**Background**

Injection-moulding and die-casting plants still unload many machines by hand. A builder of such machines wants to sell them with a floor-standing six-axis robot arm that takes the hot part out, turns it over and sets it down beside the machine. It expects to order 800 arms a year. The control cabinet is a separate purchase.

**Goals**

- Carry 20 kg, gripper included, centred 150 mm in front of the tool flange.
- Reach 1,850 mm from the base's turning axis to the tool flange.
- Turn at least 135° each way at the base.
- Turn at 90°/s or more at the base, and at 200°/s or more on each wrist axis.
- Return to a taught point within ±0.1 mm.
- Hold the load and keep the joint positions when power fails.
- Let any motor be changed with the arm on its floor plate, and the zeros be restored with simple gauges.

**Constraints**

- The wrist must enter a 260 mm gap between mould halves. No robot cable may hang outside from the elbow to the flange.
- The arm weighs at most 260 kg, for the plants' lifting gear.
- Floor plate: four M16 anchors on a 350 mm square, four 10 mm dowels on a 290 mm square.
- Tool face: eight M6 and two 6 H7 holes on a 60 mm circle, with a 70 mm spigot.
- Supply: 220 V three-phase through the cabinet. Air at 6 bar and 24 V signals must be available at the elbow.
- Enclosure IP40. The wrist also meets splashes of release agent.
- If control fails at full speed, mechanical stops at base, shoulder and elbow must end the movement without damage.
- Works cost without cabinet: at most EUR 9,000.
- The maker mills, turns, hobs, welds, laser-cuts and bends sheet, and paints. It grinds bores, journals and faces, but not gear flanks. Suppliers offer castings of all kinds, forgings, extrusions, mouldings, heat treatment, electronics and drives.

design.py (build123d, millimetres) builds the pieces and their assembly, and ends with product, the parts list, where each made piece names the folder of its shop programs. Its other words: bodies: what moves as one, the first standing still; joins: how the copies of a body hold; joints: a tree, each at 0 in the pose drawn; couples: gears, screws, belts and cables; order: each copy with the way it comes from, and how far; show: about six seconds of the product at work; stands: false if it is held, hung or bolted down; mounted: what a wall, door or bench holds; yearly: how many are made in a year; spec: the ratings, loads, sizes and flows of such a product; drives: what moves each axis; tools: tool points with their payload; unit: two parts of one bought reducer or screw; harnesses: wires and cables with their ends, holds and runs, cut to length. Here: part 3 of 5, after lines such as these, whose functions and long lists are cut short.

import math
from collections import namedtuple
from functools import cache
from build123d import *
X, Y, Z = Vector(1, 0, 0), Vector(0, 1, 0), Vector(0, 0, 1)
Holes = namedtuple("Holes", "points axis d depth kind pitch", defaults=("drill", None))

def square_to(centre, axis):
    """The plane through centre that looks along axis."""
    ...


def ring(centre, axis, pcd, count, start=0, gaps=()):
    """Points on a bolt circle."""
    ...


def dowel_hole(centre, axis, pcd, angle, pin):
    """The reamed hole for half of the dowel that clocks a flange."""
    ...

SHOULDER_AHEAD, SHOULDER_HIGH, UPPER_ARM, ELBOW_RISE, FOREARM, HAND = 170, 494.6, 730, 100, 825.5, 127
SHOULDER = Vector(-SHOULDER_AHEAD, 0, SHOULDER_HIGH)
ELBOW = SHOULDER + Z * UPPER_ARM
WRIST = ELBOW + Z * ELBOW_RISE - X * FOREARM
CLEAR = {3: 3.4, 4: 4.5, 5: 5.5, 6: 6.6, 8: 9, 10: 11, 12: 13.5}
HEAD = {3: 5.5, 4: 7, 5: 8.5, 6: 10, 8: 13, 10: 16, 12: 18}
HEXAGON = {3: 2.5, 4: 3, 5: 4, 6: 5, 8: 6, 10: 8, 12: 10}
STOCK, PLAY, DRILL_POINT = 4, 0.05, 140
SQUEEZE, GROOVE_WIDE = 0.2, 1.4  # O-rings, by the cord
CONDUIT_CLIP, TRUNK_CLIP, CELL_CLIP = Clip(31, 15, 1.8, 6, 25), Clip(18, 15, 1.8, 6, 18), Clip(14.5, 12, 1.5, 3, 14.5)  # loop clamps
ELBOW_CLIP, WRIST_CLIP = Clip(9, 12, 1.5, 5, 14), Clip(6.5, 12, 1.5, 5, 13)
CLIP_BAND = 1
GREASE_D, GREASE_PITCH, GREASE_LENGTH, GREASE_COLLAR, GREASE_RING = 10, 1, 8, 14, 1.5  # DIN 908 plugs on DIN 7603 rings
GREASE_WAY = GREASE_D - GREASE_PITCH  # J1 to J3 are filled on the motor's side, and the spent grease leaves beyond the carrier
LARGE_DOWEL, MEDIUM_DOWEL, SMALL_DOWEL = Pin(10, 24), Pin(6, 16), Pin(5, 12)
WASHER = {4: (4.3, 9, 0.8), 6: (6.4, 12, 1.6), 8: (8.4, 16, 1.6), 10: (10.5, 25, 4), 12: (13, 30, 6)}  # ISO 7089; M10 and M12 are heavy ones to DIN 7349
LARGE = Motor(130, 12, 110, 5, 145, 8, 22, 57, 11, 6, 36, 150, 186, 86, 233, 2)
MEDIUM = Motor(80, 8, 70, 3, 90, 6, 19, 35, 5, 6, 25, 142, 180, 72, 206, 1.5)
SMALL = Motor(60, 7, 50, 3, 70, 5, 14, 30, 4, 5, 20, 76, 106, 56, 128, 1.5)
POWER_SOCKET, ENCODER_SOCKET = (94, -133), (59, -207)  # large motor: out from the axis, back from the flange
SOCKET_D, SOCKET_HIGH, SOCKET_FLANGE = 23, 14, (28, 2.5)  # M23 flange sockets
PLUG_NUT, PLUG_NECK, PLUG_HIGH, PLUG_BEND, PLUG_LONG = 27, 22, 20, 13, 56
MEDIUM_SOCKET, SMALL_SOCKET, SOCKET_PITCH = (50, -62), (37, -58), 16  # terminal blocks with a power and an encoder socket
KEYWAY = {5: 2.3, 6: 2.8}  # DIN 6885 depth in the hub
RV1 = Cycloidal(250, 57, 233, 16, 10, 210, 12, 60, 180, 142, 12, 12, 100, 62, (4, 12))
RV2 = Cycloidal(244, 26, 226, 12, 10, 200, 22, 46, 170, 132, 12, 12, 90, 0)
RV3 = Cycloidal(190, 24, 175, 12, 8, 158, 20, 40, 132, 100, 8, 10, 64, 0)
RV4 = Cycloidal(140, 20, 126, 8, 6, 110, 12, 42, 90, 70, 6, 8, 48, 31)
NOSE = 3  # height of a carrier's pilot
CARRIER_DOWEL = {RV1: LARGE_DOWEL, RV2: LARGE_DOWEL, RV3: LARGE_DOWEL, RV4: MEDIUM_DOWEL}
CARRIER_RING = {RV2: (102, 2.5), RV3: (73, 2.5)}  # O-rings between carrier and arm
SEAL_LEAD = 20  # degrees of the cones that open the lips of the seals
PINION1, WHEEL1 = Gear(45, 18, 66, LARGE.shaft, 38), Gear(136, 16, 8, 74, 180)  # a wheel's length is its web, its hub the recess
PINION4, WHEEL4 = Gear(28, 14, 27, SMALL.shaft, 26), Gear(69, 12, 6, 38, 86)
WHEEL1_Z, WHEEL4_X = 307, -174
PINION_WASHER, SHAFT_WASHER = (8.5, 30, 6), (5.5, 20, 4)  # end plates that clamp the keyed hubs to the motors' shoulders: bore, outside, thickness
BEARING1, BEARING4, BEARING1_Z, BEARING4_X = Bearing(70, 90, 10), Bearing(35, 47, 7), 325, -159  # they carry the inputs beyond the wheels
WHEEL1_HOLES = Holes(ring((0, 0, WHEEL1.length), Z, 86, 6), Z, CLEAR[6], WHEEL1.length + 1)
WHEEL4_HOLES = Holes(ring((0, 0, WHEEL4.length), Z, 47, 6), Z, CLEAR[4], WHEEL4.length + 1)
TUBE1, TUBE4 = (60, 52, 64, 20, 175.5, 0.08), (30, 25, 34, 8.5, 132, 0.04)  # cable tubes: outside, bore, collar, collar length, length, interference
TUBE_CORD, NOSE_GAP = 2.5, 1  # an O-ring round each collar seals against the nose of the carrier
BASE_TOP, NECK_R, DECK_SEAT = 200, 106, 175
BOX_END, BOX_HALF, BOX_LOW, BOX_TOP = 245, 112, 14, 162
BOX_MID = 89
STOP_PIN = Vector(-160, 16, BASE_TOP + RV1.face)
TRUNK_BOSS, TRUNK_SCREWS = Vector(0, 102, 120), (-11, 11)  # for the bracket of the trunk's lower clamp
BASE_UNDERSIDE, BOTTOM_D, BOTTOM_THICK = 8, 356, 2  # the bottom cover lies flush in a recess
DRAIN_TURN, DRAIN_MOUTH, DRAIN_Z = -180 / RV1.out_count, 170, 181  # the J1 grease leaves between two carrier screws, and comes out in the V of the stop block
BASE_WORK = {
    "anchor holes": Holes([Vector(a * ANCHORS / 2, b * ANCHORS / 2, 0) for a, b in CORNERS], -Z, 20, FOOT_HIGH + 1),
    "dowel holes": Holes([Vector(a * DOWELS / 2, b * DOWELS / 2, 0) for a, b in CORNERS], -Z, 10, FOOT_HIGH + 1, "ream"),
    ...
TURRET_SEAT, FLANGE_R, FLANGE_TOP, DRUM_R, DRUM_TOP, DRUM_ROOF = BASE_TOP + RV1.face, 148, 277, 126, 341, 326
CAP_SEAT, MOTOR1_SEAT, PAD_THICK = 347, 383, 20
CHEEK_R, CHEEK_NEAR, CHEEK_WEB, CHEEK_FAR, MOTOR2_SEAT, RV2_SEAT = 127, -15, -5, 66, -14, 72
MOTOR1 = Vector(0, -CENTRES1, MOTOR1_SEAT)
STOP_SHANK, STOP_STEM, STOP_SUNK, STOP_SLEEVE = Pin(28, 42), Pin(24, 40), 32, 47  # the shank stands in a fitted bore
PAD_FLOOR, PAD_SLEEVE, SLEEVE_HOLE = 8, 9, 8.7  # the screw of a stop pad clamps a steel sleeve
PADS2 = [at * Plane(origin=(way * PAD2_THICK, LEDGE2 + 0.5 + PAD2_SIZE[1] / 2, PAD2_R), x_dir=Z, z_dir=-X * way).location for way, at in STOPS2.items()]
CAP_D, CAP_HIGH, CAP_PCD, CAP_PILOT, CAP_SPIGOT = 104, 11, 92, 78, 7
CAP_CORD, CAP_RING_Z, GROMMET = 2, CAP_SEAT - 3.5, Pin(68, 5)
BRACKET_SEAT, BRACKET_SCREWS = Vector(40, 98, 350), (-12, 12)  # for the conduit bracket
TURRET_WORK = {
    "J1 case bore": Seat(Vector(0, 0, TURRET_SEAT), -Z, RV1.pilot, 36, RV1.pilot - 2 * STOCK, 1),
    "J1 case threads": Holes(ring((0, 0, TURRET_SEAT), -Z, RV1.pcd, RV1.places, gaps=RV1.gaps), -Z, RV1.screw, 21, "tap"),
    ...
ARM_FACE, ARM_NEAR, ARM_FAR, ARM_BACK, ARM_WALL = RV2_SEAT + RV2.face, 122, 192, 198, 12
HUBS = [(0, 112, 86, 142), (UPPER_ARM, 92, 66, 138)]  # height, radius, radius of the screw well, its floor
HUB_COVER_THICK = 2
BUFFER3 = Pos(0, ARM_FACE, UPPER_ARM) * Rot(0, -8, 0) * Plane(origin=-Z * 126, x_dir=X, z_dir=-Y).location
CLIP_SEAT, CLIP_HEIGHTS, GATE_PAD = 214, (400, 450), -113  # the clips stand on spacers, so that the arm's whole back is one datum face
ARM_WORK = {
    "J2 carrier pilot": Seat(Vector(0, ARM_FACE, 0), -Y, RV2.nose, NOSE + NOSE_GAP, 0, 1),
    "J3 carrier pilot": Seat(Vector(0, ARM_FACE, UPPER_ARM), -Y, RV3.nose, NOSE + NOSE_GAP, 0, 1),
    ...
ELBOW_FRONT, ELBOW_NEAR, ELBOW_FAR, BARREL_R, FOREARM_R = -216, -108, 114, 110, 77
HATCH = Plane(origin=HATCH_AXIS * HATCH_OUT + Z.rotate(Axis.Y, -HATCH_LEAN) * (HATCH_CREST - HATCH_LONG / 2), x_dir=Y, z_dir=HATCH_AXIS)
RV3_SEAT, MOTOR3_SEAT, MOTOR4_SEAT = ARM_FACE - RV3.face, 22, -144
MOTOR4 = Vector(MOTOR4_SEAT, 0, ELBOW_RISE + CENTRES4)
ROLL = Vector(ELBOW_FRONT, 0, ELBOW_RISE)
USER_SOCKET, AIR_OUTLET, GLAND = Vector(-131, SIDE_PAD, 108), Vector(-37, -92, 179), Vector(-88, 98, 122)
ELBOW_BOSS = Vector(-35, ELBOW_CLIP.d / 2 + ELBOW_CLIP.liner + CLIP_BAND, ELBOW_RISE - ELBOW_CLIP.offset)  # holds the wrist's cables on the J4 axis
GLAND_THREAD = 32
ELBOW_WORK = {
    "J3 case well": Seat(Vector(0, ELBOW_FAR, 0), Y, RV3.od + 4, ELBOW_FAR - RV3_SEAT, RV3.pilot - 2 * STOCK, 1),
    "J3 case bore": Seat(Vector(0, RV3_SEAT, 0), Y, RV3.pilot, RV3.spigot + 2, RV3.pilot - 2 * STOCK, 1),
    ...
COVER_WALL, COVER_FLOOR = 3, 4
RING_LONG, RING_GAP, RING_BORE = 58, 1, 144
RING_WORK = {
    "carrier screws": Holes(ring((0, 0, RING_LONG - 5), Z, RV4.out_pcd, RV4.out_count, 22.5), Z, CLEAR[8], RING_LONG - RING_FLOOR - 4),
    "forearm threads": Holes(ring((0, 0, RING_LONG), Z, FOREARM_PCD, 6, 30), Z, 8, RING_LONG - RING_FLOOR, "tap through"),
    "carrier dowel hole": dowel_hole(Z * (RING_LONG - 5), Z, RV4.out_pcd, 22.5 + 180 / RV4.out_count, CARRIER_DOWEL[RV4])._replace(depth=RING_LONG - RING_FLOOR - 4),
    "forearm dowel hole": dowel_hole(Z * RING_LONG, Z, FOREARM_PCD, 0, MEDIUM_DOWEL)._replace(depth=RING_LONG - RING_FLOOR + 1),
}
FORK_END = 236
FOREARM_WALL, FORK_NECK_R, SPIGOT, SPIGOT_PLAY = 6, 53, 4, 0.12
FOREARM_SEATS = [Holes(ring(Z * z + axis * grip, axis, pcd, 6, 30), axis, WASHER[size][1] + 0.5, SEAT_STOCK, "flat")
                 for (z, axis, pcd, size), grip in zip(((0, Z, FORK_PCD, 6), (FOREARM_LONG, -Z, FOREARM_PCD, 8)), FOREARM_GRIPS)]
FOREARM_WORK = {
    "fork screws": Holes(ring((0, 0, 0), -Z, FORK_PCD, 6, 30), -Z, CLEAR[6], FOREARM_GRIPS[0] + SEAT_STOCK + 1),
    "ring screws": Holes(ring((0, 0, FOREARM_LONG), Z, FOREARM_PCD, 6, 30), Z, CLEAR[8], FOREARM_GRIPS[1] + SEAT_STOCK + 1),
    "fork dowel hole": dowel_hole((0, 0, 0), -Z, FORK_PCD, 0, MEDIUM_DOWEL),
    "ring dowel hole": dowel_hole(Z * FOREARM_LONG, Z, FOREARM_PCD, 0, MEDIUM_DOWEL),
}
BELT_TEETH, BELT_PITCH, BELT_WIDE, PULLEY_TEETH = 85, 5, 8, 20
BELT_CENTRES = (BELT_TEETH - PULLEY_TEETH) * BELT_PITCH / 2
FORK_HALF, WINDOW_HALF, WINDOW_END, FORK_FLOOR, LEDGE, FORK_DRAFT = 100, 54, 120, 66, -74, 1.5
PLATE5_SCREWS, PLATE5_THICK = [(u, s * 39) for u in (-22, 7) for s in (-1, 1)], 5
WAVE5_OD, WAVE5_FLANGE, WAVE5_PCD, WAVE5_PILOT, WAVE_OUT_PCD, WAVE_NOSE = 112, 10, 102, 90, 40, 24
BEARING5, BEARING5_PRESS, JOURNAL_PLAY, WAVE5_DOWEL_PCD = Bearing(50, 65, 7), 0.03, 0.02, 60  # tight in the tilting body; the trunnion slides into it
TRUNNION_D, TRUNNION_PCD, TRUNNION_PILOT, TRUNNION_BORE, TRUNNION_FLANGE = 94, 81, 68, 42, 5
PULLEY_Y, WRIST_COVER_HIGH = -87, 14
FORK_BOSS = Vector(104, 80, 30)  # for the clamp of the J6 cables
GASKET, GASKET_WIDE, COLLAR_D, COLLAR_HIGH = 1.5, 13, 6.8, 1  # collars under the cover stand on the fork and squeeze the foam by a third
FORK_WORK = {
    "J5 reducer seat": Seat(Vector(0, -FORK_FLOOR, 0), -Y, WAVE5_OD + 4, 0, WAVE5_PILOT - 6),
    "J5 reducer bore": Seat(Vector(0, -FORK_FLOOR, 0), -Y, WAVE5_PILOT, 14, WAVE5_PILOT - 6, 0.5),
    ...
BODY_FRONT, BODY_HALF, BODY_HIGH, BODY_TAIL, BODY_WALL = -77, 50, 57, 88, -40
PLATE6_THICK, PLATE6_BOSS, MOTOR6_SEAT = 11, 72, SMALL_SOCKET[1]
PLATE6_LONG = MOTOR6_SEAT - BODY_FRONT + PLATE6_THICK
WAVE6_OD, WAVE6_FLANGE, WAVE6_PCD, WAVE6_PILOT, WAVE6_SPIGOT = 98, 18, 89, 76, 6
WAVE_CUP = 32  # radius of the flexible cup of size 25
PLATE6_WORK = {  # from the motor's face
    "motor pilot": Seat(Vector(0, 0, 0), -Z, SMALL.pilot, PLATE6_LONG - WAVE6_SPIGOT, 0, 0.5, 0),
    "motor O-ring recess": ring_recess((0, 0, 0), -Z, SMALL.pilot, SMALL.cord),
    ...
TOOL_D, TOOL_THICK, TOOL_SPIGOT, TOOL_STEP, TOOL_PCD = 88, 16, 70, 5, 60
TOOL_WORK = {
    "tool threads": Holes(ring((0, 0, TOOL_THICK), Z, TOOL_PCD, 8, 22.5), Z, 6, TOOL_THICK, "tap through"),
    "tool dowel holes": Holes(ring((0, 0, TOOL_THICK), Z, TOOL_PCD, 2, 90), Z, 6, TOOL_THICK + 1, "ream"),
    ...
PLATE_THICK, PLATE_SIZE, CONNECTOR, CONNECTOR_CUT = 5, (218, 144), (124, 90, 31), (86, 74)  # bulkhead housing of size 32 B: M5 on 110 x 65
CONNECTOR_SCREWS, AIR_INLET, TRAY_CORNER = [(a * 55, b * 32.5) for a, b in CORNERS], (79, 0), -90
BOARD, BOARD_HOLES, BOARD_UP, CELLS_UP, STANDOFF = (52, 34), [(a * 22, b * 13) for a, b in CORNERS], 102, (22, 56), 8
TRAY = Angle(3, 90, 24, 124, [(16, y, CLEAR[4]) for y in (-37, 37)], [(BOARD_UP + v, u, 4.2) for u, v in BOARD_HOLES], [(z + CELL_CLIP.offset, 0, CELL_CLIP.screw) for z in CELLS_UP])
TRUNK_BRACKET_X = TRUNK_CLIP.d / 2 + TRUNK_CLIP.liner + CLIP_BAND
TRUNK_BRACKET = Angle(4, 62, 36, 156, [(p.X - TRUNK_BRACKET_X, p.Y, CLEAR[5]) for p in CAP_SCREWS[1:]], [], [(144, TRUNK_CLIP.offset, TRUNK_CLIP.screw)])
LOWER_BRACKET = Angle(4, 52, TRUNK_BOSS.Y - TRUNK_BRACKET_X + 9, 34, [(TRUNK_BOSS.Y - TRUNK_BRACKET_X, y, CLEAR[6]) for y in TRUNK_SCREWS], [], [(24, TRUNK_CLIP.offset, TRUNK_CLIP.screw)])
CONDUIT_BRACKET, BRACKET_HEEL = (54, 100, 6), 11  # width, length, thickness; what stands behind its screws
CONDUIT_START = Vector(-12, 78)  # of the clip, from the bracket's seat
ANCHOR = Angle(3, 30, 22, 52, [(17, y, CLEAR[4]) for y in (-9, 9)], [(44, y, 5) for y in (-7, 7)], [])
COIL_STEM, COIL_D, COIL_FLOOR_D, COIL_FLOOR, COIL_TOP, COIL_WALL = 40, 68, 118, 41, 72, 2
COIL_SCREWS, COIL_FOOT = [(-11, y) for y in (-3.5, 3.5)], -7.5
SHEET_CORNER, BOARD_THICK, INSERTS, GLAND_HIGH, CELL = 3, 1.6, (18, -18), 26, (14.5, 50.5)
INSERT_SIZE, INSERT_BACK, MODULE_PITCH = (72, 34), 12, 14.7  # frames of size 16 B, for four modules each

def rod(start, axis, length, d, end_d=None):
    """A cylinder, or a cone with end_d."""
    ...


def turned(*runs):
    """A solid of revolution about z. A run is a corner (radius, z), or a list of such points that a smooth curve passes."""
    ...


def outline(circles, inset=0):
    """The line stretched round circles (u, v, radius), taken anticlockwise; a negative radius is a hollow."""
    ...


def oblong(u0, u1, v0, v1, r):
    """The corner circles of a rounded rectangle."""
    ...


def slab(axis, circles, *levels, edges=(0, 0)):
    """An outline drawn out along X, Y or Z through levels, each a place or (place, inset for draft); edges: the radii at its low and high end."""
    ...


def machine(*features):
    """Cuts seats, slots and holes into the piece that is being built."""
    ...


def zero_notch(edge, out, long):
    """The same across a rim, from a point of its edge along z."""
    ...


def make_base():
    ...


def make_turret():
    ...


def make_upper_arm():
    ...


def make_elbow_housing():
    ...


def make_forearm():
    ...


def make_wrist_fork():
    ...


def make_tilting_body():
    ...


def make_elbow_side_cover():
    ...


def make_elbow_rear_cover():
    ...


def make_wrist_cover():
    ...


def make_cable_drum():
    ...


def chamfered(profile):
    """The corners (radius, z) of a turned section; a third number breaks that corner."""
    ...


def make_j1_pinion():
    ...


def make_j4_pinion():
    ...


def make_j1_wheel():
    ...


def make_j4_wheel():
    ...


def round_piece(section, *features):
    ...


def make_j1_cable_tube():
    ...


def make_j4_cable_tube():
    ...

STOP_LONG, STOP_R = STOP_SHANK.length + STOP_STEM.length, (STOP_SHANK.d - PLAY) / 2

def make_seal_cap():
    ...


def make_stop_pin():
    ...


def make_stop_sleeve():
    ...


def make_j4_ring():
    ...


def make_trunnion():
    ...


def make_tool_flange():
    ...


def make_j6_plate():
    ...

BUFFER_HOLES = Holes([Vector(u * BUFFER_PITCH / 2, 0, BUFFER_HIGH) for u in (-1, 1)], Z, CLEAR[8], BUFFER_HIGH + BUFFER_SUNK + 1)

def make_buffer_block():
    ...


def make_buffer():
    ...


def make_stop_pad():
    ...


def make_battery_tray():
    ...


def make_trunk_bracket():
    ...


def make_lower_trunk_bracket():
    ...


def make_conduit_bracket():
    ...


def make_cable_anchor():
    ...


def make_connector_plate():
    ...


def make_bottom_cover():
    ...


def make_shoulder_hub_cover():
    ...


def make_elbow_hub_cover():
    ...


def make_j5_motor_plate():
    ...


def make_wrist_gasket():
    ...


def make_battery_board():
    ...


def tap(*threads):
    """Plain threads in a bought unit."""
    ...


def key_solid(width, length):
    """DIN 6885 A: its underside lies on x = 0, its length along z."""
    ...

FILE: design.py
def key_seat(shaft, width, z):
    return Pos(shaft / 2 + KEYWAY[width] - 0.3 - width, 0, z)


def motor_key(m):
    return key_seat(m.shaft, m.key, m.length - 2 - m.key_length / 2)


def motor_section(m):
    with BuildSketch() as section:
        RectangleRounded(m.frame - 1, m.frame - 1, 2)
        corner = m.pcd / 2 / math.sqrt(2) + m.frame / 4 - 0.7 * HEAD[m.screw]
        with GridLocations(2 * corner, 2 * corner, 2, 2):  # flutes for the flange screws
            RectangleRounded(m.frame / 2, m.frame / 2, 0.7 * HEAD[m.screw], mode=Mode.SUBTRACT)
    return section.sketch


def flange_socket(out, z):
    wide, thick = SOCKET_FLANGE
    add([slab(X, oblong(-wide / 2, wide / 2, z - wide / 2, z + wide / 2, 3), out, out + thick), rod((out, 0, z), X, SOCKET_HIGH, SOCKET_D)])


DRUM_SEAT = Plane(origin=(SMALL_SOCKET[0], 0, SMALL_SOCKET[1]), x_dir=-Y, z_dir=X)
DRUM_THREADS = Holes([DRUM_SEAT.from_local_coords(p) for p in COIL_SCREWS], X, 3, 7)


def make_motor_stator(m):
    """Flange, housing and windings; the flange's face is z = 0, the shaft points to +z, the sockets to +x."""
    with BuildPart() as stator:
        extrude(motor_section(m), -m.stator)
        with BuildSketch():
            RectangleRounded(m.frame, m.frame, m.frame / 12)
            with PolarLocations(m.pcd / 2, 4, 45):
                Circle(CLEAR[m.screw] / 2, mode=Mode.SUBTRACT)
        extrude(amount=-m.flange)
        add(rod((0, 0, 0), Z, m.spigot, m.pilot - PLAY))
        if m is LARGE:
            with BuildSketch(Plane.XY.offset(-m.flange)):  # cooling grooves
                with PolarLocations(m.frame / 2, 4), Locations([(0, s * v) for s in (-1, 1) for v in (21, 28, 35)]):
                    Rectangle(6, 3)
            extrude(amount=-m.stator, mode=Mode.SUBTRACT)
            out, z = POWER_SOCKET
            add(slab(X, oblong(-19, 19, z - 17, z + 19, 4), 60, out, edges=(0, 2)))
            flange_socket(out, z)
        else:
            out, z = MEDIUM_SOCKET if m is MEDIUM else SMALL_SOCKET
            add(slab(X, oblong(-12, 20, z - SOCKET_PITCH, z + SOCKET_PITCH, 1), 25, out))
        if m is SMALL:
            tap(DRUM_THREADS)
        journal, gap = m.shaft / 2 + 3 + PLAY, m.frame / 4 + 0.5
        add(turned((0, m.spigot), (journal, m.spigot), (journal, -m.flange - 8), (gap, -m.flange - 8), (gap, 12 - m.stator), (journal, 12 - m.stator), (journal, -m.stator), (0, -m.stator)), mode=Mode.SUBTRACT)
    return stator.part


def shaft_thread(m):
    return Holes([Z * m.length], Z, m.screw, 2.5 * m.screw)


def make_motor_rotor(m):
    journal, magnets, tail = m.shaft / 2 + 3, m.frame / 4, m.shaft / 4
    front, back = -m.flange - 8 - PLAY, 12 - m.stator + PLAY
    with BuildPart() as rotor:
        add(turned(*chamfered([(0, m.length), (m.shaft / 2 - 0.01, m.length, 0.5), (m.shaft / 2 - 0.01, m.shoulder), (journal, m.shoulder), (journal, front), (magnets, front), (magnets, back),
                               (journal, back), (journal, 6 - m.brake), (tail, 6 - m.brake), (tail, -m.brake - 10), (0, -m.brake - 10)])))
        add(motor_key(m) * key_solid(m.key, m.key_length), mode=Mode.SUBTRACT)
        tap(shaft_thread(m))
    return rotor.part


def make_motor_brake(m):
    with BuildPart() as brake:
        extrude(Pos(0, 0, -m.stator) * motor_section(m), m.stator - m.brake)
        add(rod((0, 0, 0), -Z, m.end, m.shaft + 6.5), mode=Mode.SUBTRACT)
        if m is LARGE:
            with BuildSketch(Plane.XY.offset(4 - m.brake)):
                with PolarLocations(m.frame / 2, 4), Locations([(0, s * v) for s in (-1, 1) for v in (21, 28, 35)]):
                    Rectangle(6, 3)
            extrude(amount=m.brake, mode=Mode.SUBTRACT)
            add([rod(p, Z, 3, 6) for p in ring((0, 0, -m.brake), Z, 132, 4, 31)], mode=Mode.SUBTRACT)  # sunk tie screws
    return brake.part


def make_motor_encoder(m):
    with BuildPart() as encoder:
        add(turned(*chamfered([(0, -m.brake - 11), (m.shaft / 4 + 0.3, -m.brake - 11), (m.shaft / 4 + 0.3, -m.brake), (m.cap / 2, -m.brake), (m.cap / 2 - 1, -m.end, 2), (0, -m.end)])))
        if m is LARGE:
            with BuildSketch(Plane.XY.offset(-m.brake - 6)):  # ribs round the cap
                with PolarLocations(m.cap / 2, 20, 47, 280):
                    Rectangle(7, 3.5)
            extrude(amount=-m.end, mode=Mode.SUBTRACT)
            out, z = ENCODER_SOCKET
            add(slab(X, oblong(-17, 17, z - 18, z + 18, 3), 30, out, edges=(0, 2)))
            flange_socket(out, z)
    return encoder.part


def make_motor_plug():
    """An angled M23 plug, from the seat of its socket: coupling nut, elbow and cable gland."""
    level, gland = PLUG_HIGH + PLUG_BEND, PLUG_LONG - 14
    with BuildPart() as plug:
        with BuildSketch(Plane.XY.offset(PLUG_HIGH)):
            Circle(PLUG_NECK / 2)
        revolve(axis=Axis((PLUG_BEND, 0, PLUG_HIGH), Y), revolution_arc=90)
        add(turned(*chamfered([(0, SOCKET_HIGH), (SOCKET_D / 2, SOCKET_HIGH), (SOCKET_D / 2, 3, 0.5), (PLUG_NUT / 2, 3, 0.5), (PLUG_NUT / 2, PLUG_HIGH, 1.5), (0, PLUG_HIGH)])))
        add([rod((PLUG_BEND, 0, level), X, gland - PLUG_BEND, PLUG_NECK + 1), rod((gland, 0, level), X, PLUG_LONG - gland, PLUG_NECK, PLUG_NECK - 4)])
        with BuildSketch(Plane.YZ.offset(gland)), Locations((0, level)):
            RegularPolygon(12, 6, major_radius=False)
        extrude(amount=9)
    return plug.part


def main_bearings(rv):
    """Inner and outer radius and width of a cycloidal unit's two main bearings, and where they start."""
    return rv.carrier * 0.47, rv.carrier * 0.54, rv.carrier / 15, (7 - rv.spigot, rv.face - 9 - rv.carrier / 15)


def case_seal(rv):
    """Bore and cord of the O-ring in a case's spigot."""
    return rv.pilot - 4, 2.5


def make_cycloidal_case(rv):
    inner, outer, wide, starts = main_bearings(rv)
    bore, cord = case_seal(rv)
    r, pilot, top, mid = rv.carrier / 2 + PLAY, (rv.pilot - PLAY) / 2, max(rv.face - 5, rv.flange), -rv.spigot / 2
    with BuildPart() as case:
        add(turned(*chamfered([(r, -rv.spigot), (pilot, -rv.spigot, 1), (pilot, top), (r, top)])))
        add(turned(*chamfered([(r, 0), (rv.od / 2, 0, 1), (rv.od / 2, rv.flange, 0.4), (r, rv.flange)])))
        add(turned((bore / 2, mid - 1.7), (pilot + 1, mid - 1.7), (pilot + 1, mid + 1.7), (bore / 2, mid + 1.7)), mode=Mode.SUBTRACT)
        add([rod((0, 0, z), Z, wide, 2 * outer) for z in starts], mode=Mode.SUBTRACT)
        if rv is RV1:  # seam of the end ring
            add(turned((rv.od / 2 - 0.6, rv.flange - 9), (rv.od / 2 + 0.4, rv.flange - 10), (rv.od / 2 + 0.4, rv.flange - 8)), mode=Mode.SUBTRACT)
        add([rod(p, Z, rv.flange, CLEAR[rv.screw]) for p in ring((0, 0, 0), Z, rv.pcd, rv.places, gaps=rv.gaps)], mode=Mode.SUBTRACT)
    return case.part


def make_main_bearing(rv):
    inner, outer, wide, starts = main_bearings(rv)
    return round_piece(chamfered([(inner + PLAY, PLAY, 0.5), (outer, 0, 0.5), (outer, wide, 0.5), (inner + PLAY, wide - PLAY, 0.5)]))


def carrier_threads(rv):
    return Holes(ring((0, 0, rv.face), Z, rv.out_pcd, rv.out_count), Z, rv.out_screw, 2 * rv.out_screw)


def carrier_dowel(rv):
    return dowel_hole(Z * rv.face, Z, rv.out_pcd, 180 / rv.out_count + 180 * (rv is RV1), CARRIER_DOWEL[rv])


# What of an input gear lies inside the carrier: stem, gear, start and end of the gear
SUN = {RV1: (80, 92, 2, 12), RV2: (26, 28, 24, 36), RV3: (22, 24, 20, 30), RV4: (42, 52, 2, 10)}
# The openings by which the grease passes the cycloid discs and leaves the carrier: circle, count, angle, diameter
CARRIER_WAYS = {RV1: (RV1.out_pcd, 1, -DRAIN_TURN, GREASE_WAY), RV2: (64, 3, 0, 14), RV3: (45, 3, 0, 10)}

def make_cycloidal_carrier(rv):
    inner, outer, wide, starts = main_bearings(rv)
    stem, gear, low, high = SUN[rv]
    with BuildPart() as carrier:
        add(turned(*chamfered([(rv.bore / 2, 3 - rv.spigot), (rv.carrier / 2, 3 - rv.spigot), (rv.carrier / 2, rv.face, 0.5), ((rv.nose - PLAY) / 2, rv.face),
                               ((rv.nose - PLAY) / 2, rv.face + NOSE, 0.5), (rv.bore / 2, rv.face + NOSE)])))
        add([turned((inner, z), (outer, z), (outer, z + wide), (inner, z + wide)) for z in starts], mode=Mode.SUBTRACT)
        if rv.bore:
            add([rod((0, 0, low), -Z, 60, stem + 2 * PLAY), rod((0, 0, low - PLAY), Z, high - low + 2 * PLAY, gear + 2 * PLAY)], mode=Mode.SUBTRACT)
        else:  # the input gear comes in on the motor's shaft
            Hole(gear / 2 + 0.5)
        if rv in CARRIER_WAYS:
            *circle, d = CARRIER_WAYS[rv]
            with Locations(ring((0, 0, 0), Z, *circle)):
                Hole(d / 2)
        tap(carrier_threads(rv), carrier_dowel(rv))
    return carrier.part


def sleeve_threads(holes, size, back):
    return Holes([Vector(p.X, p.Y, -back) for p in holes.points], -Z, size, 2 * size)


SLEEVE_THREADS = {RV1: sleeve_threads(WHEEL1_HOLES, 6, WHEEL1_Z - TURRET_SEAT), RV4: sleeve_threads(WHEEL4_HOLES, 4, WHEEL4_X - ELBOW_FRONT)}


def make_centre_gear(rv, g, bearing, back):
    """The hollow input of J1 and J4, with a flange for the wheel and a journal beyond it; back is the distance to the bearing."""
    (stem, gear, low, high), threads = SUN[rv], SLEEVE_THREADS[rv]
    face, bore, flange = threads.points[0].Z, rv.bore / 2 + 0.25, threads.points[0].X + 1.2 * threads.d
    pilot, journal, end = (g.bore - PLAY) / 2, bearing.bore / 2, -back - bearing.width
    return round_piece(chamfered([(bore, end), (journal, end, 0.5), (journal, -back), (pilot, -back), (pilot, face), (flange, face), (flange, face + threads.depth + 2), (stem / 2, face + threads.depth + 2),
                                  (stem / 2, low), (gear / 2, low), (gear / 2, high), (bore, high)]), threads._replace(kind="flat"))


def make_input_gear(rv, m, back, sleeve):
    """The input of J2 and J3, keyed and bolted to the motor's shaft; back is the distance to the motor's face."""
    stem, gear, low, high = SUN[rv]
    start, end, drop = m.shoulder - back, m.length - back + 1, sleeve / 20
    cone = [(sleeve / 2, end + 2 - round(drop / math.tan(math.radians(SEAL_LEAD)), 1)), (sleeve / 2 - drop, end + 2)]  # DIN 3760 lead-in, on the end that enters the lip seal
    with BuildPart() as shaft:
        add(turned(*chamfered([(0, end), (m.shaft / 2, end), (m.shaft / 2, start, 0.5), (sleeve / 2, start, 0.5), *cone, (stem / 2, end + 2), (stem / 2, low), (gear / 2, low), (gear / 2, high), (0, high)])))
        Hole(CLEAR[m.screw] / 2)
        with Locations((0, 0, start)):
            Box(m.shaft / 2 + KEYWAY[m.key], m.key, end - start, align=(Align.MIN, Align.CENTER, Align.MIN), mode=Mode.SUBTRACT)
    return shaft.part


# Strain-wave units, from the seat of their flange toward the output: section of the housing, of the output with its flexible cup, and of the wave generator
WAVE5_FACE, WAVE6_FACE = FORK_FLOOR - BODY_HALF, HAND - TOOL_THICK + BODY_FRONT - PLATE6_THICK
WAVE5_KEY = key_seat(SMALL.shaft, SMALL.key, -30)


def wave_threads(face, count):
    return Holes(ring((0, 0, face), Z, WAVE_OUT_PCD, count), Z, 6, 12.5, "flat")


WAVE5_DOWEL, WAVE6_DOWEL = dowel_hole(Z * WAVE5_FACE, Z, WAVE5_DOWEL_PCD, 0, SMALL_DOWEL), dowel_hole(Z * WAVE6_FACE, Z, WAVE_OUT_PCD, 90, SMALL_DOWEL)
WAVE6_HUB = (SMALL.shoulder - PLATE6_LONG, SMALL.length + 0.5 - PLATE6_LONG)  # it stands past the shaft's end, so that the washer clamps it to the shoulder


def wave_output(face, cup_end, count, dowel):
    nose, cup = (WAVE_NOSE - PLAY) / 2, WAVE_CUP
    return round_piece([(0, face - 11), (8, face - 11), (8, face - 14), (cup - 1, face - 14), (cup - 1, cup_end), (cup, cup_end), (cup, face - 14), (38, face - 14), (38, face - 8), (36, face - 8), (36, face),
                        (nose, face), (nose, face + NOSE), (0, face + NOSE)], wave_threads(face, count), dowel._replace(kind="flat"))


def wave_bore(face):
    return [(36 + PLAY, face - 5), (36 + PLAY, face - 8 + PLAY), (38 + PLAY, face - 8 + PLAY), (38 + PLAY, face - 14 - PLAY), (WAVE_CUP + PLAY, face - 14 - PLAY)]


def make_j5_reducer_housing():
    r, journal = (WAVE5_PILOT - PLAY) / 2, 10 + PLAY
    return round_piece([(journal, -20), (42, -20), (42, -WAVE5_FLANGE), (WAVE5_OD / 2, -WAVE5_FLANGE), (WAVE5_OD / 2, 0), (r, 0), (r, WAVE5_FACE - 5), *wave_bore(WAVE5_FACE), (WAVE_CUP + PLAY, -14), (journal, -14)],
                       Holes(ring((0, 0, 0), Z, WAVE5_PCD, 12), Z, CLEAR[4], WAVE5_FLANGE + 1))


def make_j5_reducer_output():
    return wave_output(WAVE5_FACE, -13, 8, WAVE5_DOWEL)


def make_j5_wave_generator():
    r = SMALL.shaft / 2 - 0.01
    with BuildPart() as cam:
        add(turned((0, -40), (r, -40), (r, -21), (10, -21), (10, PLAY - 14), (31 - PLAY, PLAY - 14), (31 - PLAY, -4), (0, -4)))
        add(WAVE5_KEY * key_solid(SMALL.key, 16), mode=Mode.SUBTRACT)
    return cam.part


def make_j6_reducer_housing():
    r = (WAVE6_PILOT - PLAY) / 2
    with BuildPart() as housing:
        add(turned((WAVE_CUP + PLAY, -WAVE6_SPIGOT), (r, -WAVE6_SPIGOT), (r, 0), (WAVE6_OD / 2, 0), (WAVE6_OD / 2, WAVE6_FLANGE), *wave_bore(WAVE6_FACE)))
        machine(Holes(ring((0, 0, WAVE6_FLANGE), Z, WAVE6_PCD, 12, 15), Z, CLEAR[4], WAVE6_FLANGE + 1))
        zero_notch(-Y * WAVE6_OD / 2, -Y, WAVE6_FLANGE)
    return housing.part


def make_j6_reducer_output():
    return wave_output(WAVE6_FACE, -WAVE6_SPIGOT, 6, WAVE6_DOWEL)


def make_j6_wave_generator():
    (start, end), r = WAVE6_HUB, WAVE_CUP - 1 - PLAY
    with BuildPart() as cam:
        add(turned((SMALL.shaft / 2, start), (13, start), (13, -WAVE6_SPIGOT), (r, -WAVE6_SPIGOT), (r, 10 - WAVE6_SPIGOT), (13, 10 - WAVE6_SPIGOT), (13, end), (SMALL.shaft / 2, end)))
        Box(SMALL.shaft / 2 + KEYWAY[SMALL.key], SMALL.key, 60, align=(Align.MIN, Align.CENTER, Align.CENTER), mode=Mode.SUBTRACT)
    return cam.part


# HTD 5M belt and pulleys; the belt slides on over the reducer's pulley, which has no flanges
PULLEY_R, PULLEY_HUB, PULLEY_FACE = PULLEY_TEETH * BELT_PITCH / math.tau, 7, BELT_WIDE + 2
BELT_LAND, BELT_BACK, BELT_TOOTH = 0.57, 1.17, [(0.6, 1.9), (1.3, 1), (1.55, 0)]


def make_pulley(flanged):
    with BuildPart() as pulley:
        add(rod((0, 0, 0), Z, PULLEY_HUB, 28))
        add([rod((0, 0, z), Z, 1, 36) for z in (PULLEY_HUB, PULLEY_HUB + 1 + PULLEY_FACE)] if flanged else rod((0, 0, PULLEY_HUB), Z, 1, 28))
        with BuildSketch(Plane.XY.offset(PULLEY_HUB + 1)):
            Circle(PULLEY_R - BELT_LAND)
            with PolarLocations(PULLEY_R - BELT_LAND, PULLEY_TEETH):
                SlotOverall(4.4, 3.25, mode=Mode.SUBTRACT)
        extrude(amount=PULLEY_FACE)
        Hole(SMALL.shaft / 2)
        Box(SMALL.shaft / 2 + KEYWAY[SMALL.key], SMALL.key, 60, align=(Align.MIN, Align.CENTER, Align.CENTER), mode=Mode.SUBTRACT)
        add(rod((0, 0, PULLEY_HUB / 2), X, 20, 4), mode=Mode.SUBTRACT)
    return pulley.part


def belt_point(s, out):
    """s along the pitch line, clockwise from the top of the first pulley."""
    half = BELT_CENTRES + math.pi * PULLEY_R
    if s >= half:
        return Vector(BELT_CENTRES, 0) - belt_point(s - half, out)
    turn = max(s - BELT_CENTRES, 0) / PULLEY_R
    return Vector(min(s, BELT_CENTRES) + (PULLEY_R + out) * math.sin(turn), (PULLEY_R + out) * math.cos(turn))


def make_belt():
    tooth = [(-u, h) for u, h in BELT_TOOTH[::-1]] + BELT_TOOTH
    inside = Wire.make_polygon([belt_point((k + 0.5) * BELT_PITCH + u, 0.04 - BELT_LAND - h) for k in range(BELT_TEETH) for u, h in tooth])
    with BuildPart() as belt:
        extrude(Face(outline([(x, 0, PULLEY_R + BELT_BACK) for x in (0, BELT_CENTRES)]), [inside]), BELT_WIDE, dir=Z)
    return belt.part


def bearing_ring(b, seat, gap):
    """From its seat to the ball track; the balls are a rib on the inner ring."""
    r, high = (b.bore + b.od) / 4 + gap, (b.od - b.bore) / 10
    track = [(r, b.width), (r, 0.75 * b.width), (r + high, 0.6 * b.width), (r + high, 0.4 * b.width), (r, 0.25 * b.width), (r, 0)]
    section = [(seat / 2, 0, 0.5), (seat / 2, b.width, 0.5), *track]
    return round_piece(chamfered(section if gap else section[::-1]))


def make_outer_ring(b):
    return bearing_ring(b, b.od, PLAY)


def make_inner_ring(b):
    return bearing_ring(b, b.bore, 0)


def make_shaft_seal(shaft, outside, wide):  # drawn as fitted; as sold its rim is 0.3 larger and its lip 1 smaller
    r, room = shaft / 2, (outside - shaft) / 2
    rim = [(0.93, 0), (1, 0.1), (1, 0.9), (0.93, 1), (0.76, 1), (0.72, 0.95), (0.72, 0.28)]
    lip = [(0.3, 0.28), (0.25, 0.42), (0.4, 0.6), (0.36, 0.88), (0.23, 0.95), (0, 0.72), (0.2, 0.28), (0.22, 0)]
    return round_piece([(r + a * room, b * wide) for a, b in rim] + [(r + a * wide, b * wide) for a, b in lip])


def make_o_ring(bore, cord):
    with BuildPart() as seal:
        Torus((bore + cord) / 2, cord / 2)
    return seal.part


def socketed(section, flats, top, deep):
    with BuildPart() as piece:
        add(turned(*chamfered(section)))
        with BuildSketch(Plane.XY.offset(top)):
            RegularPolygon(flats / 2, 6, major_radius=False)
        extrude(amount=-deep, mode=Mode.SUBTRACT)
    return piece.part


def make_screw(d, length):
    return socketed([(0, -length), (d / 2, -length, d / 10), (d / 2, 0), (HEAD[d] / 2, 0), (HEAD[d] / 2, d, d / 10), (0, d)], HEXAGON[d], d, 0.55 * d)


def make_headless_screw(d, length):
    return socketed([(0, -length), (d / 2, -length, d / 10), (d / 2, 0, 0.3), (0, 0)], d / 2, 0, length / 2)


def make_grease_plug():
    return socketed([(0, -GREASE_LENGTH), (GREASE_D / 2, -GREASE_LENGTH, 0.6), (GREASE_D / 2, 0), (GREASE_COLLAR / 2, 0), (GREASE_COLLAR / 2, 3, 0.5), (0, 3)], 5, 3, 5)


def make_grommet():
    """Slit, so that it goes round the laid trunk, which turns freely in it."""
    with BuildPart() as grommet:
        add(turned(*chamfered([(TRUNK_CLIP.d / 2 + 0.8, 0, 1), (GROMMET.d / 2, 0, 0.5), (GROMMET.d / 2, GROMMET.length), (TRUNK_CLIP.d / 2 + 0.8, GROMMET.length, 1)])))
        Box(GROMMET.d, 0.3, GROMMET.length, align=(Align.MIN, Align.CENTER, Align.MIN), mode=Mode.SUBTRACT)
    return grommet.part


def make_washer(bore, outside, thick):
    return round_piece([(bore / 2, 0), (outside / 2, 0), (outside / 2, thick), (bore / 2, thick)])


def make_pin(d, length):
    return round_piece(chamfered([(0, 0), (d / 2, 0, 0.5), (d / 2, length, 0.5), (0, length)]))


def make_dowel(pin):
    return round_piece(chamfered([(0, 0), (pin.d / 2, 0, pin.d / 10), (pin.d / 2, pin.length, pin.d / 10), (0, pin.length)]))


def make_key(width, length):
    with BuildPart() as key:
        add(key_solid(width, length))
    return key.part


def clip_axis(c):
    """Height of the bundle's axis over a clip's foot."""
    return c.d / 2 + c.liner + CLIP_BAND


def make_clip(c):
    """A cushioned loop clamp: its foot lies on z = 0, the bundle runs along y, the screw stands at +x."""
    with BuildPart() as clip:
        add(rod((0, -c.width / 2, clip_axis(c)), Y, c.width, 2 * clip_axis(c) - 0.1))
        add(slab(Z, [(c.offset, 0, c.width / 2 - 0.1), (1, c.width / 2 - 1.1, 1), (1, 1.1 - c.width / 2, 1)], 0, 2 * CLIP_BAND))
        add([rod((0, -c.width, clip_axis(c)), Y, 2 * c.width, c.d), rod((c.offset, 0, 0), Z, 3, CLEAR[c.screw])], mode=Mode.SUBTRACT)
    return clip.part


def make_connector_housing():
    long, wide, high = CONNECTOR
    with BuildPart() as housing:
        with BuildSketch():
            RectangleRounded(long, wide, 5)
            with Locations(CONNECTOR_SCREWS):
                Circle(CLEAR[5] / 2, mode=Mode.SUBTRACT)
        extrude(amount=4)
        add(slab(Z, oblong(-47, 47, -41, 41, 6), 0, high, edges=(0, 1)))
        add(slab(Z, oblong(-43, 43, -37, 37, 3), 8, high), mode=Mode.SUBTRACT)
        add([Pos(0, v) * insert_frame() for v in INSERTS], mode=Mode.SUBTRACT)
        add([rod((s * 46, 0, 19), X * s, 7, 7) for s in (-1, 1)])  # pegs for the hood's levers
    return housing.part


def insert_frame():
    u, v = (size / 2 for size in INSERT_SIZE)
    return slab(Z, oblong(-u, u, -v, v, 2), -INSERT_BACK, 16)


def make_connector_insert(heavy):
    """Four modules, of which so many are heavy. They have pins: the live side, on the cabinet's cable, has the sockets."""
    with BuildPart() as insert:
        add(insert_frame())
        for k in range(4):
            for shift, columns, rows, pitch, d in ((-2, 1, 3, 9, 4), (4, 1, 4, 6, 1.6)) if k < heavy else ((0, 2, 6, 4.5, 1.6),):
                with Locations(((k - 1.5) * MODULE_PITCH + shift, 0, 20)), GridLocations(pitch, pitch, columns, rows):
                    Cylinder(d / 2, 8)
    return insert.part


def make_user_socket():
    with BuildPart() as socket:
        with BuildSketch():
            RectangleRounded(29, 29, 3.5)
            with PolarLocations(15.5, 4, 45):
                Circle(CLEAR[3] / 2, mode=Mode.SUBTRACT)
        extrude(amount=2.5)
        add(turned((0, -14), (8, -14), (8, 0), (10.5, 0), (10.5, 13), (8, 13), (8, 9), (0, 9)))
        add([rod(p, -Z, 6, 1.5) for p in ring((0, 0, 9), Z, 9, 4)], mode=Mode.SUBTRACT)
    return socket.part


def make_air_fitting():
    with BuildPart() as fitting:
        with BuildSketch():
            RegularPolygon(12, 6, major_radius=False)
        extrude(amount=6)
        add(turned((2, -24), (8, -24), (8, 0), (9, 0), (9, 14), (7, 14), (7, 17), (2, 17)))
        Hole(2)
    return fitting.part


def make_conduit_gland():
    with BuildPart() as gland:
        with BuildSketch():
            RegularPolygon(20, 6, major_radius=False)
        extrude(amount=7)
        add(turned(*chamfered([(0, -12), (GLAND_THREAD / 2, -12, 1), (GLAND_THREAD / 2, 0), (19.5, 0), (19.5, GLAND_HIGH, 1), (0, GLAND_HIGH)])))
        add([rod((0, 0, -12), Z, 20, 25), rod((0, 0, 4), Z, GLAND_HIGH, CONDUIT_CLIP.d)], mode=Mode.SUBTRACT)
    return gland.part


# ---------------------------------------------------------------- where the pieces sit
def on(point, axis, turn=0):
    return square_to(Vector(point), axis).location * Rot(0, 0, turn)


def over(holes, grip, frame=Location()):
    """The places of screws that pass through grip and then into these holes."""
    return [frame * on(p + holes.axis * grip, holes.axis) for p in holes.points]


def placed(origin, x_dir, z_dir):
    return Plane(origin=origin, x_dir=x_dir, z_dir=z_dir).location


AT_ARM, AT_ELBOW, AT_WRIST = Pos(SHOULDER), Pos(ELBOW), Pos(WRIST)
AT_RV = {RV1: on(Z * TURRET_SEAT, -Z), RV2: on(SHOULDER + Y * RV2_SEAT, Y), RV3: on(ELBOW + Y * RV3_SEAT, Y), RV4: on(ELBOW + ROLL, -X, 22.5)}
AT_MOTOR = {1: on(MOTOR1, -Z), 2: placed(SHOULDER + Y * MOTOR2_SEAT, -Z, Y), 3: placed(ELBOW + Y * MOTOR3_SEAT, Z, Y), 4: placed(ELBOW + MOTOR4, -Y, -X),
            5: on(WRIST + Vector(BELT_CENTRES, LEDGE, 0), -Y), 6: on(WRIST + X * MOTOR6_SEAT, -X)}
AT_ROTOR = {**AT_MOTOR, 1: placed(MOTOR1, -Y, -Z), 4: AT_MOTOR[4] * Rot(0, 0, 180 / PINION4.teeth)}
AT_PINION1 = AT_ROTOR[1] * on(Z * (LARGE.shoulder + PINION1.length), -Z)
AT_PINION4 = AT_ROTOR[4] * on(Z * (SMALL.shoulder + PINION4.length), -Z)
AT_WHEEL1, AT_WHEEL4 = on(Z * WHEEL1_Z, Z, -90), on(ELBOW + Vector(WHEEL4_X, 0, ELBOW_RISE), X, 90)
AT_RING, AT_FOREARM = on(ELBOW + ROLL - X * RING_GAP, -X), on(WRIST + X * FORK_END, X)
AT_WAVE5, AT_WAVE6 = on(WRIST - Y * FORK_FLOOR, Y), on(WRIST + X * (BODY_FRONT - PLATE6_THICK), -X)
AT_CAM5 = AT_WAVE5 * Rot(0, 0, -180 / PULLEY_TEETH)
AT_PULLEYS = [on(WRIST + Y * PULLEY_Y, -Y, 180 / PULLEY_TEETH), on(WRIST + Vector(BELT_CENTRES, PULLEY_Y, 0), -Y)]
AT_TOOL = AT_WAVE6 * Pos(0, 0, WAVE6_FACE)
AT_GASKETS = [on(WRIST + way * FORK_HALF, way) for way in (-Y, Y)]
AT_STOP = on(STOP_PIN + Z * STOP_SUNK, -Z)
AT_STOP_WASHER = AT_STOP * Pos(0, 0, STOP_LONG)
AT_PLATE = on((BOX_END, 0, BOX_MID), X)
AT_CONNECTOR = AT_PLATE * Pos(0, 0, PLATE_THICK)
AT_TRAY = on((BOX_END, TRAY_CORNER, BOX_MID), -X)
AT_BOARD = AT_TRAY * on((STANDOFF, 0, BOARD_UP), X)
AT_CELL_CLIPS = [AT_TRAY * placed((TRAY.thick, 0, z), Z, X) for z in CELLS_UP]
AT_TRUNK_BRACKET = Pos(TRUNK_BRACKET_X, 0, CAP_SEAT + CAP_HIGH)
AT_LOWER_BRACKET = placed((0, TRUNK_BRACKET_X, TRUNK_BOSS.Z), Y, -Z)
AT_TRUNK_CLIPS = [at * placed((0, 0, a.threads[0][0]), Y, -X) for at, a in ((AT_LOWER_BRACKET, LOWER_BRACKET), (AT_TRUNK_BRACKET, TRUNK_BRACKET))]
AT_CONDUIT_BRACKET = Pos(BRACKET_SEAT)
AT_CONDUIT_CLIPS = [AT_CONDUIT_BRACKET * Pos(CONDUIT_START + Z * CONDUIT_BRACKET[2]), *[AT_ARM * on((0, CLIP_SEAT, z), Y) for z in CLIP_HEIGHTS]]
AT_ELBOW_CLIP = placed(ELBOW + ELBOW_BOSS + Z * ELBOW_CLIP.offset, -Z, -Y)
AT_WRIST_CLIP = placed(WRIST + FORK_BOSS + Z * WRIST_CLIP.offset, -Z, Y)
AT_DRUM = AT_MOTOR[6] * DRUM_SEAT.location
AT_AIR = [AT_CONNECTOR * Pos(*AIR_INLET), on(ELBOW + AIR_OUTLET, -Y)]
AT_HUB_OUTLETS = over(ARM_WORK["grease outlets"], 0, AT_ARM)
AT_GREASE = [*over(TURRET_WORK["J1 grease inlet"], 0), *over(BASE_WORK["J1 grease outlet"], 0), *over(TURRET_WORK["J2 grease inlet"], 0), AT_HUB_OUTLETS[0],
             *over(ELBOW_WORK["J3 grease inlet"], 0, AT_ELBOW), AT_HUB_OUTLETS[1], *over(ELBOW_WORK["J4 grease inlet"], 0, AT_ELBOW), *over(ELBOW_WORK["J4 grease outlet"], 0, AT_ELBOW)]
AT_FLANGE_WASHERS = [over(seats, 0, AT_FOREARM) for seats in FOREARM_SEATS]
AT_PAD_WASHERS = [at * Pos(0, 0, PAD_FLOOR) for at in PADS2]
AT_OUTPUT_WASHERS = over(wave_threads(WAVE5_FACE, 8), BODY_HALF + BODY_WALL, AT_WAVE5)
AT_MOTOR_WASHERS = [over(TURRET_WORK[f"J{j} motor threads"], LARGE.flange) for j in (1, 2)]
AT_PINION_WASHER = AT_PINION1 * on((0, 0, 0), -Z)
AT_SHAFT_WASHERS = [AT_PINION4 * on((0, 0, 0), -Z), AT_WAVE6 * Pos(0, 0, WAVE6_HUB[1])]
AT_BEARING = {1: on(Z * BEARING1_Z, Z), 4: on(ELBOW + Vector(BEARING4_X, 0, ELBOW_RISE), X), 5: on(WRIST + Y * BODY_HALF, -Y)}
AT_HUB_WASHERS = [over(carrier_threads(rv), floor - ARM_FACE, AT_RV[rv]) for rv, (z, r, well, floor) in zip((RV2, RV3), HUBS)]


def plug_place(joint, socket):
    return AT_MOTOR[joint] * on((socket[0], 0, socket[1]), X)


AT_POWER_PLUGS = [plug_place(j, POWER_SOCKET) * Rot(0, 0, turn) for j, turn in ((1, 180), (2, 145))]
AT_ENCODER_PLUGS = [plug_place(j, ENCODER_SOCKET) * Rot(0, 0, turn) for j, turn in ((1, 180), (2, 140))]


def on_washers(places, d):
    return [at * Pos(0, 0, WASHER[d][2]) for at in places]


def clip_screws(places, c):
    return [at * Pos(c.offset, 0, 2 * CLIP_BAND) for at in places]


# Socket cap screws: thread, length, the body they move with, places
# Those of the reducers, gears and stops are class 12.9, the rest 8.8; all but those of the plastic covers get medium thread locker, which is no join here
SCREWS = {
    "J1 carrier": (12, 45, "base", over(carrier_threads(RV1), BASE_TOP - DECK_SEAT, AT_RV[RV1])),
    "lower trunk bracket": (6, 12, "base", over(BASE_WORK["bracket threads"], LOWER_BRACKET.thick)),
    "lower trunk clip": (6, 8, "base", clip_screws(AT_TRUNK_CLIPS[:1], TRUNK_CLIP)),
    "bottom cover": (5, 10, "base", over(BASE_WORK["bottom cover threads"], BOTTOM_THICK)),
    "connector plate": (5, 12, "base", over(BASE_WORK["plate threads"], PLATE_THICK)),
    "connector": (5, 10, "base", [AT_CONNECTOR * Pos(u, v, 4) for u, v in CONNECTOR_SCREWS]),
    "tray": (4, 8, "base", [AT_TRAY * Pos(x, y, TRAY.thick) for x, y, d in TRAY.foot_holes]),
    "cell clips": (3, 5, "base", clip_screws(AT_CELL_CLIPS, CELL_CLIP)),
    "board": (3, 8, "base", [AT_BOARD * Pos(u, v, BOARD_THICK) for u, v in BOARD_HOLES]),
    "J1 case": (10, 75, "turret", over(TURRET_WORK["J1 case threads"], RV1.flange)),
    "J1 wheel": (6, 16, "J1 wheel", over(WHEEL1_HOLES, 0, AT_WHEEL1)),
    "J1 pinion": (8, 45, "J1 rotor", [AT_PINION_WASHER * Pos(0, 0, PINION_WASHER[2])]),
    "J1 motor": (8, 30, "turret", on_washers(AT_MOTOR_WASHERS[0], 8)),
    "seal cap": (5, 16, "turret", over(TURRET_WORK["cap threads"], CAP_HIGH)[:1]),
    "upper trunk bracket": (5, 20, "turret", over(TURRET_WORK["cap threads"], CAP_HIGH + TRUNK_BRACKET.thick)[1:]),
    "upper trunk clip": (6, 8, "turret", clip_screws(AT_TRUNK_CLIPS[1:], TRUNK_CLIP)),
    "stop pin": (10, 100, "turret", [AT_STOP_WASHER * Pos(0, 0, 2.5)]),
    "conduit bracket": (6, 16, "turret", over(TURRET_WORK["bracket threads"], CONDUIT_BRACKET[2])),
    "turret clip": (6, 8, "turret", clip_screws(AT_CONDUIT_CLIPS[:1], CONDUIT_CLIP)),
    "J2 case": (10, 45, "turret", over(TURRET_WORK["J2 case threads"], RV2.flange)),
    "J2 input": (8, 80, "J2 rotor", [AT_RV[RV2] * Pos(0, 0, SUN[RV2][3])]),
    "J2 motor": (8, 30, "turret", on_washers(AT_MOTOR_WASHERS[1], 8)),
    "J2 pads": (6, 20, "turret", on_washers(AT_PAD_WASHERS, 6)),
    "J3 buffer": (8, 50, "upper arm", over(BUFFER_HOLES, 0, AT_ARM * BUFFER3)),
    "J2 carrier": (12, 50, "upper arm", on_washers(AT_HUB_WASHERS[0], 12)),
    "J3 carrier": (10, 40, "upper arm", on_washers(AT_HUB_WASHERS[1], 10)),
    "hub covers": (4, 10, "upper arm", [at for j in ("J2", "J3") for at in over(ARM_WORK[f"{j} cover threads"], HUB_COVER_THICK, AT_ARM)]),
    "arm clips": (6, 35, "upper arm", clip_screws(AT_CONDUIT_CLIPS[1:], CONDUIT_CLIP)),
    "J3 case": (8, 40, "elbow", over(ELBOW_WORK["J3 case threads"], RV3.flange, AT_ELBOW)),
    "J3 input": (6, 60, "J3 rotor", [AT_RV[RV3] * Pos(0, 0, SUN[RV3][3])]),
    "J3 motor": (6, 20, "elbow", over(ELBOW_WORK["J3 motor threads"], MEDIUM.flange, AT_ELBOW)),
    "J4 case": (6, 35, "elbow", over(ELBOW_WORK["J4 case threads"], RV4.flange, AT_ELBOW)),
    "J4 motor": (5, 16, "elbow", over(ELBOW_WORK["J4 motor threads"], SMALL.flange, AT_ELBOW)),
    "user socket": (3, 8, "elbow", over(ELBOW_WORK["socket threads"], 2.5, AT_ELBOW)),
    "elbow clip": (5, 10, "elbow", clip_screws([AT_ELBOW_CLIP], ELBOW_CLIP)),
    "side cover": (5, 16, "elbow", over(ELBOW_WORK["side cover threads"], COVER_FLOOR, AT_ELBOW)),
    "rear cover": (5, 16, "elbow", over(ELBOW_WORK["rear cover threads"], COVER_FLOOR, AT_ELBOW)),
    "J4 wheel": (4, 12, "J4 wheel", over(WHEEL4_HOLES, 0, AT_WHEEL4)),
    "J4 pinion": (5, 16, "J4 rotor", [AT_SHAFT_WASHERS[0] * Pos(0, 0, SHAFT_WASHER[2])]),
    "J4 carrier": (8, 25, "forearm", over(RING_WORK["carrier screws"], 0, AT_RING)),
    "forearm": (8, 35, "forearm", on_washers(AT_FLANGE_WASHERS[1], 8)),
    "fork": (6, 25, "forearm", on_washers(AT_FLANGE_WASHERS[0], 6)),
    "anchor": (4, 10, "forearm", over(FORK_WORK["anchor threads"], ANCHOR.thick, AT_WRIST)),
    "J5 reducer": (4, 20, "forearm", over(FORK_WORK["J5 reducer threads"], WAVE5_FLANGE, AT_WRIST)),
    "J5 motor": (5, 12, "forearm", over(Holes(ring((0, 0, 0), -Z, SMALL.pcd, 4, 45), -Z, 5, 0), SMALL.flange, AT_MOTOR[5])),
    "J5 motor plate": (4, 16, "forearm", over(FORK_WORK["motor plate threads"], PLATE5_THICK + 0.8, AT_WRIST)),
    "trunnion": (5, 16, "forearm", over(FORK_WORK["trunnion threads"], TRUNNION_FLANGE, AT_WRIST)),
    "wrist clip": (5, 10, "forearm", clip_screws([AT_WRIST_CLIP], WRIST_CLIP)),
    "near cover": (4, 16, "forearm", over(FORK_WORK["near cover threads"], COLLAR_HIGH + COVER_FLOOR, AT_WRIST)),
    "far cover": (4, 16, "forearm", over(FORK_WORK["far cover threads"], COLLAR_HIGH + COVER_FLOOR, AT_WRIST)),
    "J5 output": (6, 20, "hand", on_washers(AT_OUTPUT_WASHERS, 6)),

    "J6 plate": (5, 16, "hand", over(PLATE6_WORK["screw holes"], 0, AT_MOTOR[6])),
    "J6 reducer": (4, 25, "hand", over(PLATE6_WORK["reducer threads"], WAVE6_FLANGE, AT_MOTOR[6])),
    "J6 motor": (5, 16, "hand", over(PLATE6_WORK["motor threads"], SMALL.flange, AT_MOTOR[6])),
    "J6 input": (5, 16, "J6 rotor", [AT_SHAFT_WASHERS[1] * Pos(0, 0, SHAFT_WASHER[2])]),
    "drum": (3, 8, "hand", over(DRUM_THREADS, COIL_WALL, AT_MOTOR[6])),
    "tool flange": (6, 20, "flange", over(TOOL_WORK["screw holes"], 0, AT_TOOL)),
}
# Dowels: size, the copy they are pressed into, places
DOWELLED = {
    **{f"J{j} carrier": (CARRIER_DOWEL[rv], f"J{j} reducer carrier-1", over(carrier_dowel(rv), 0, AT_RV[rv])) for j, rv in enumerate(AT_RV, 1)},
    "forearm": (MEDIUM_DOWEL, "Forearm-1", over(FOREARM_WORK["ring dowel hole"], 0, AT_FOREARM)),
    "fork": (MEDIUM_DOWEL, "Forearm-1", over(FOREARM_WORK["fork dowel hole"], 0, AT_FOREARM)),
    "J6 plate": (SMALL_DOWEL, "J6 plate-1", over(PLATE6_WORK["dowel holes"], 0, AT_MOTOR[6])),
    "J5 output": (SMALL_DOWEL, "J5 reducer output-1", over(WAVE5_DOWEL, 0, AT_WAVE5)),
    "tool flange": (SMALL_DOWEL, "J6 reducer output-1", over(WAVE6_DOWEL, 0, AT_WAVE6)),
}


def each(piece, places):
    return [at * piece for at in places]


def screws(d, length):
    return each(make_screw(d, length), [at for *size, body, places in SCREWS.values() if size == [d, length] for at in places])


def dowels(pin):
    return each(make_dowel(pin), [at * Pos(0, 0, -pin.length / 2) for size, host, places in DOWELLED.values() if size == pin for at in places])


def bearings_of(rv):
    return each(make_main_bearing(rv), [AT_RV[rv] * Pos(0, 0, z) for z in main_bearings(rv)[3]])


def case_ring(rv):
    return AT_RV[rv] * Pos(0, 0, -rv.spigot / 2) * make_o_ring(*case_seal(rv))


def face_rings(bore, cord, *faces):
    """O-rings that are squeezed by these faces."""
    return each(make_o_ring(bore, cord), [at * Pos(0, 0, (1 - SQUEEZE) * cord / 2) for at in faces])


def motor_rings(m, *joints):
    return face_rings(m.pilot, m.cord, *(AT_MOTOR[j] for j in joints))


if __name__ == "__main__":
    large, medium, small = ([AT_MOTOR[j] for j in joints] for joints in ((1, 2), (3,), (4, 5, 6)))
    assembly = Compound(children=[
        Location() * make_base(),  # Base-1
        Location() * make_turret(),  # Turret-1
        AT_ARM * make_upper_arm(),  # Upper arm-1
        AT_ELBOW * make_elbow_housing(),  # Elbow housing-1
        AT_RING * make_j4_ring(),  # J4 ring-1
        AT_FOREARM * make_forearm(),  # Forearm-1
        AT_WRIST * make_wrist_fork(),  # Wrist fork-1
        AT_WRIST * make_tilting_body(),  # Tilting body-1
        AT_MOTOR[6] * make_j6_plate(),  # J6 plate-1
        AT_TOOL * make_tool_flange(),  # Tool flange-1
        on(ELBOW + Y * ELBOW_NEAR, -Y) * make_elbow_side_cover(),  # Elbow side cover-1
        AT_ELBOW * HATCH.location * make_elbow_rear_cover(),  # Elbow rear cover-1
        *each(make_wrist_gasket(), AT_GASKETS),  # Wrist gasket
        *each(make_wrist_cover(), [at * Pos(0, 0, COLLAR_HIGH) for at in AT_GASKETS]),  # Wrist cover
        on(SHOULDER + Y * ARM_BACK, Y) * make_shoulder_hub_cover(),  # Shoulder hub cover-1
        on(ELBOW + Y * ARM_BACK, Y) * make_elbow_hub_cover(),  # Elbow hub cover-1
        AT_PINION1 * make_j1_pinion(),  # J1 pinion-1
        AT_WHEEL1 * make_j1_wheel(),  # J1 wheel-1
        AT_PINION4 * make_j4_pinion(),  # J4 pinion-1
        AT_WHEEL4 * make_j4_wheel(),  # J4 wheel-1
        Pos(0, 0, BASE_TOP - NOSE - NOSE_GAP - TUBE1[3]) * make_j1_cable_tube(),  # J1 cable tube-1
        AT_RING * on(Z * (RING_LONG - 5), -Z) * make_j4_cable_tube(),  # J4 cable tube-1
        Pos(0, 0, CAP_SEAT) * make_seal_cap(),  # Seal cap-1
        AT_STOP * make_stop_pin(),  # Stop pin-1
        AT_STOP * Pos(0, 0, STOP_SHANK.length) * make_stop_sleeve(),  # Stop sleeve-1
        *each(make_stop_pad(), PADS2),  # Stop pad
        AT_ARM * BUFFER3 * make_buffer_block(),  # Buffer block-1
        AT_ARM * BUFFER3 * make_buffer(),  # Buffer-1
        on(WRIST + Y * FORK_FLOOR, -Y) * make_trunnion(),  # Trunnion-1
        AT_MOTOR[5] * make_j5_motor_plate(),  # J5 motor plate-1
        AT_PLATE * make_connector_plate(),  # Connector plate-1
        AT_TRAY * make_battery_tray(),  # Battery tray-1
        AT_BOARD * make_battery_board(),  # Battery board-1
        AT_TRUNK_BRACKET * make_trunk_bracket(),  # Trunk bracket-1
        AT_LOWER_BRACKET * make_lower_trunk_bracket(),  # Lower trunk bracket-1
        Pos(0, 0, BASE_UNDERSIDE) * make_bottom_cover(),  # Bottom cover-1
        AT_CONDUIT_BRACKET * make_conduit_bracket(),  # Conduit bracket-1
        placed(WRIST + Vector(FORK_END - SPIGOT - 2, 0, -8), -Z, X) * make_cable_anchor(),  # Cable anchor-1
        AT_DRUM * make_cable_drum(),  # Cable drum-1
        *each(make_motor_stator(LARGE), large),  # Large motor stator
        *each(make_motor_rotor(LARGE), [AT_ROTOR[1], AT_ROTOR[2]]),  # Large motor rotor
        *each(make_motor_brake(LARGE), large),  # Large motor brake
        *each(make_motor_encoder(LARGE), large),  # Large motor encoder
        *each(make_motor_plug(), AT_POWER_PLUGS),  # Power plug
        *each(make_motor_plug(), AT_ENCODER_PLUGS),  # Encoder plug
        *each(make_motor_stator(MEDIUM), medium),  # Medium motor stator
        *each(make_motor_rotor(MEDIUM), medium),  # Medium motor rotor
        *each(make_motor_brake(MEDIUM), medium),  # Medium motor brake
        *each(make_motor_encoder(MEDIUM), medium),  # Medium motor encoder
        *each(make_motor_stator(SMALL), small),  # Small motor stator
        *each(make_motor_rotor(SMALL), [AT_ROTOR[j] for j in (4, 5, 6)]),  # Small motor rotor
        *each(make_motor_brake(SMALL), small),  # Small motor brake
        *each(make_motor_encoder(SMALL), small),  # Small motor encoder
        *each(make_key(LARGE.key, LARGE.key_length), [AT_ROTOR[j] * motor_key(LARGE) for j in (1, 2)]),  # Large motor key
        AT_ROTOR[3] * motor_key(MEDIUM) * make_key(MEDIUM.key, MEDIUM.key_length),  # Medium motor key-1
        *each(make_key(SMALL.key, SMALL.key_length), [AT_ROTOR[j] * motor_key(SMALL) for j in (4, 5, 6)]),  # Small motor key
        *motor_rings(LARGE, 1, 2),  # Large motor seal
        *motor_rings(MEDIUM, 3),  # Medium motor seal
        *motor_rings(SMALL, 4, 6),  # Small motor seal
        *face_rings(WAVE6_PILOT, SMALL.cord, AT_WAVE6 * on((0, 0, 0), -Z)),  # J6 reducer seal
        *face_rings(TUBE1[2], TUBE_CORD, AT_RV[RV1] * Pos(0, 0, RV1.face + NOSE)),  # J1 tube seal
        *face_rings(TUBE4[2], TUBE_CORD, AT_RV[RV4] * Pos(0, 0, RV4.face + NOSE)),  # J4 tube seal
        *face_rings(*CARRIER_RING[RV2], AT_RV[RV2] * Pos(0, 0, RV2.face)),  # J2 carrier seal
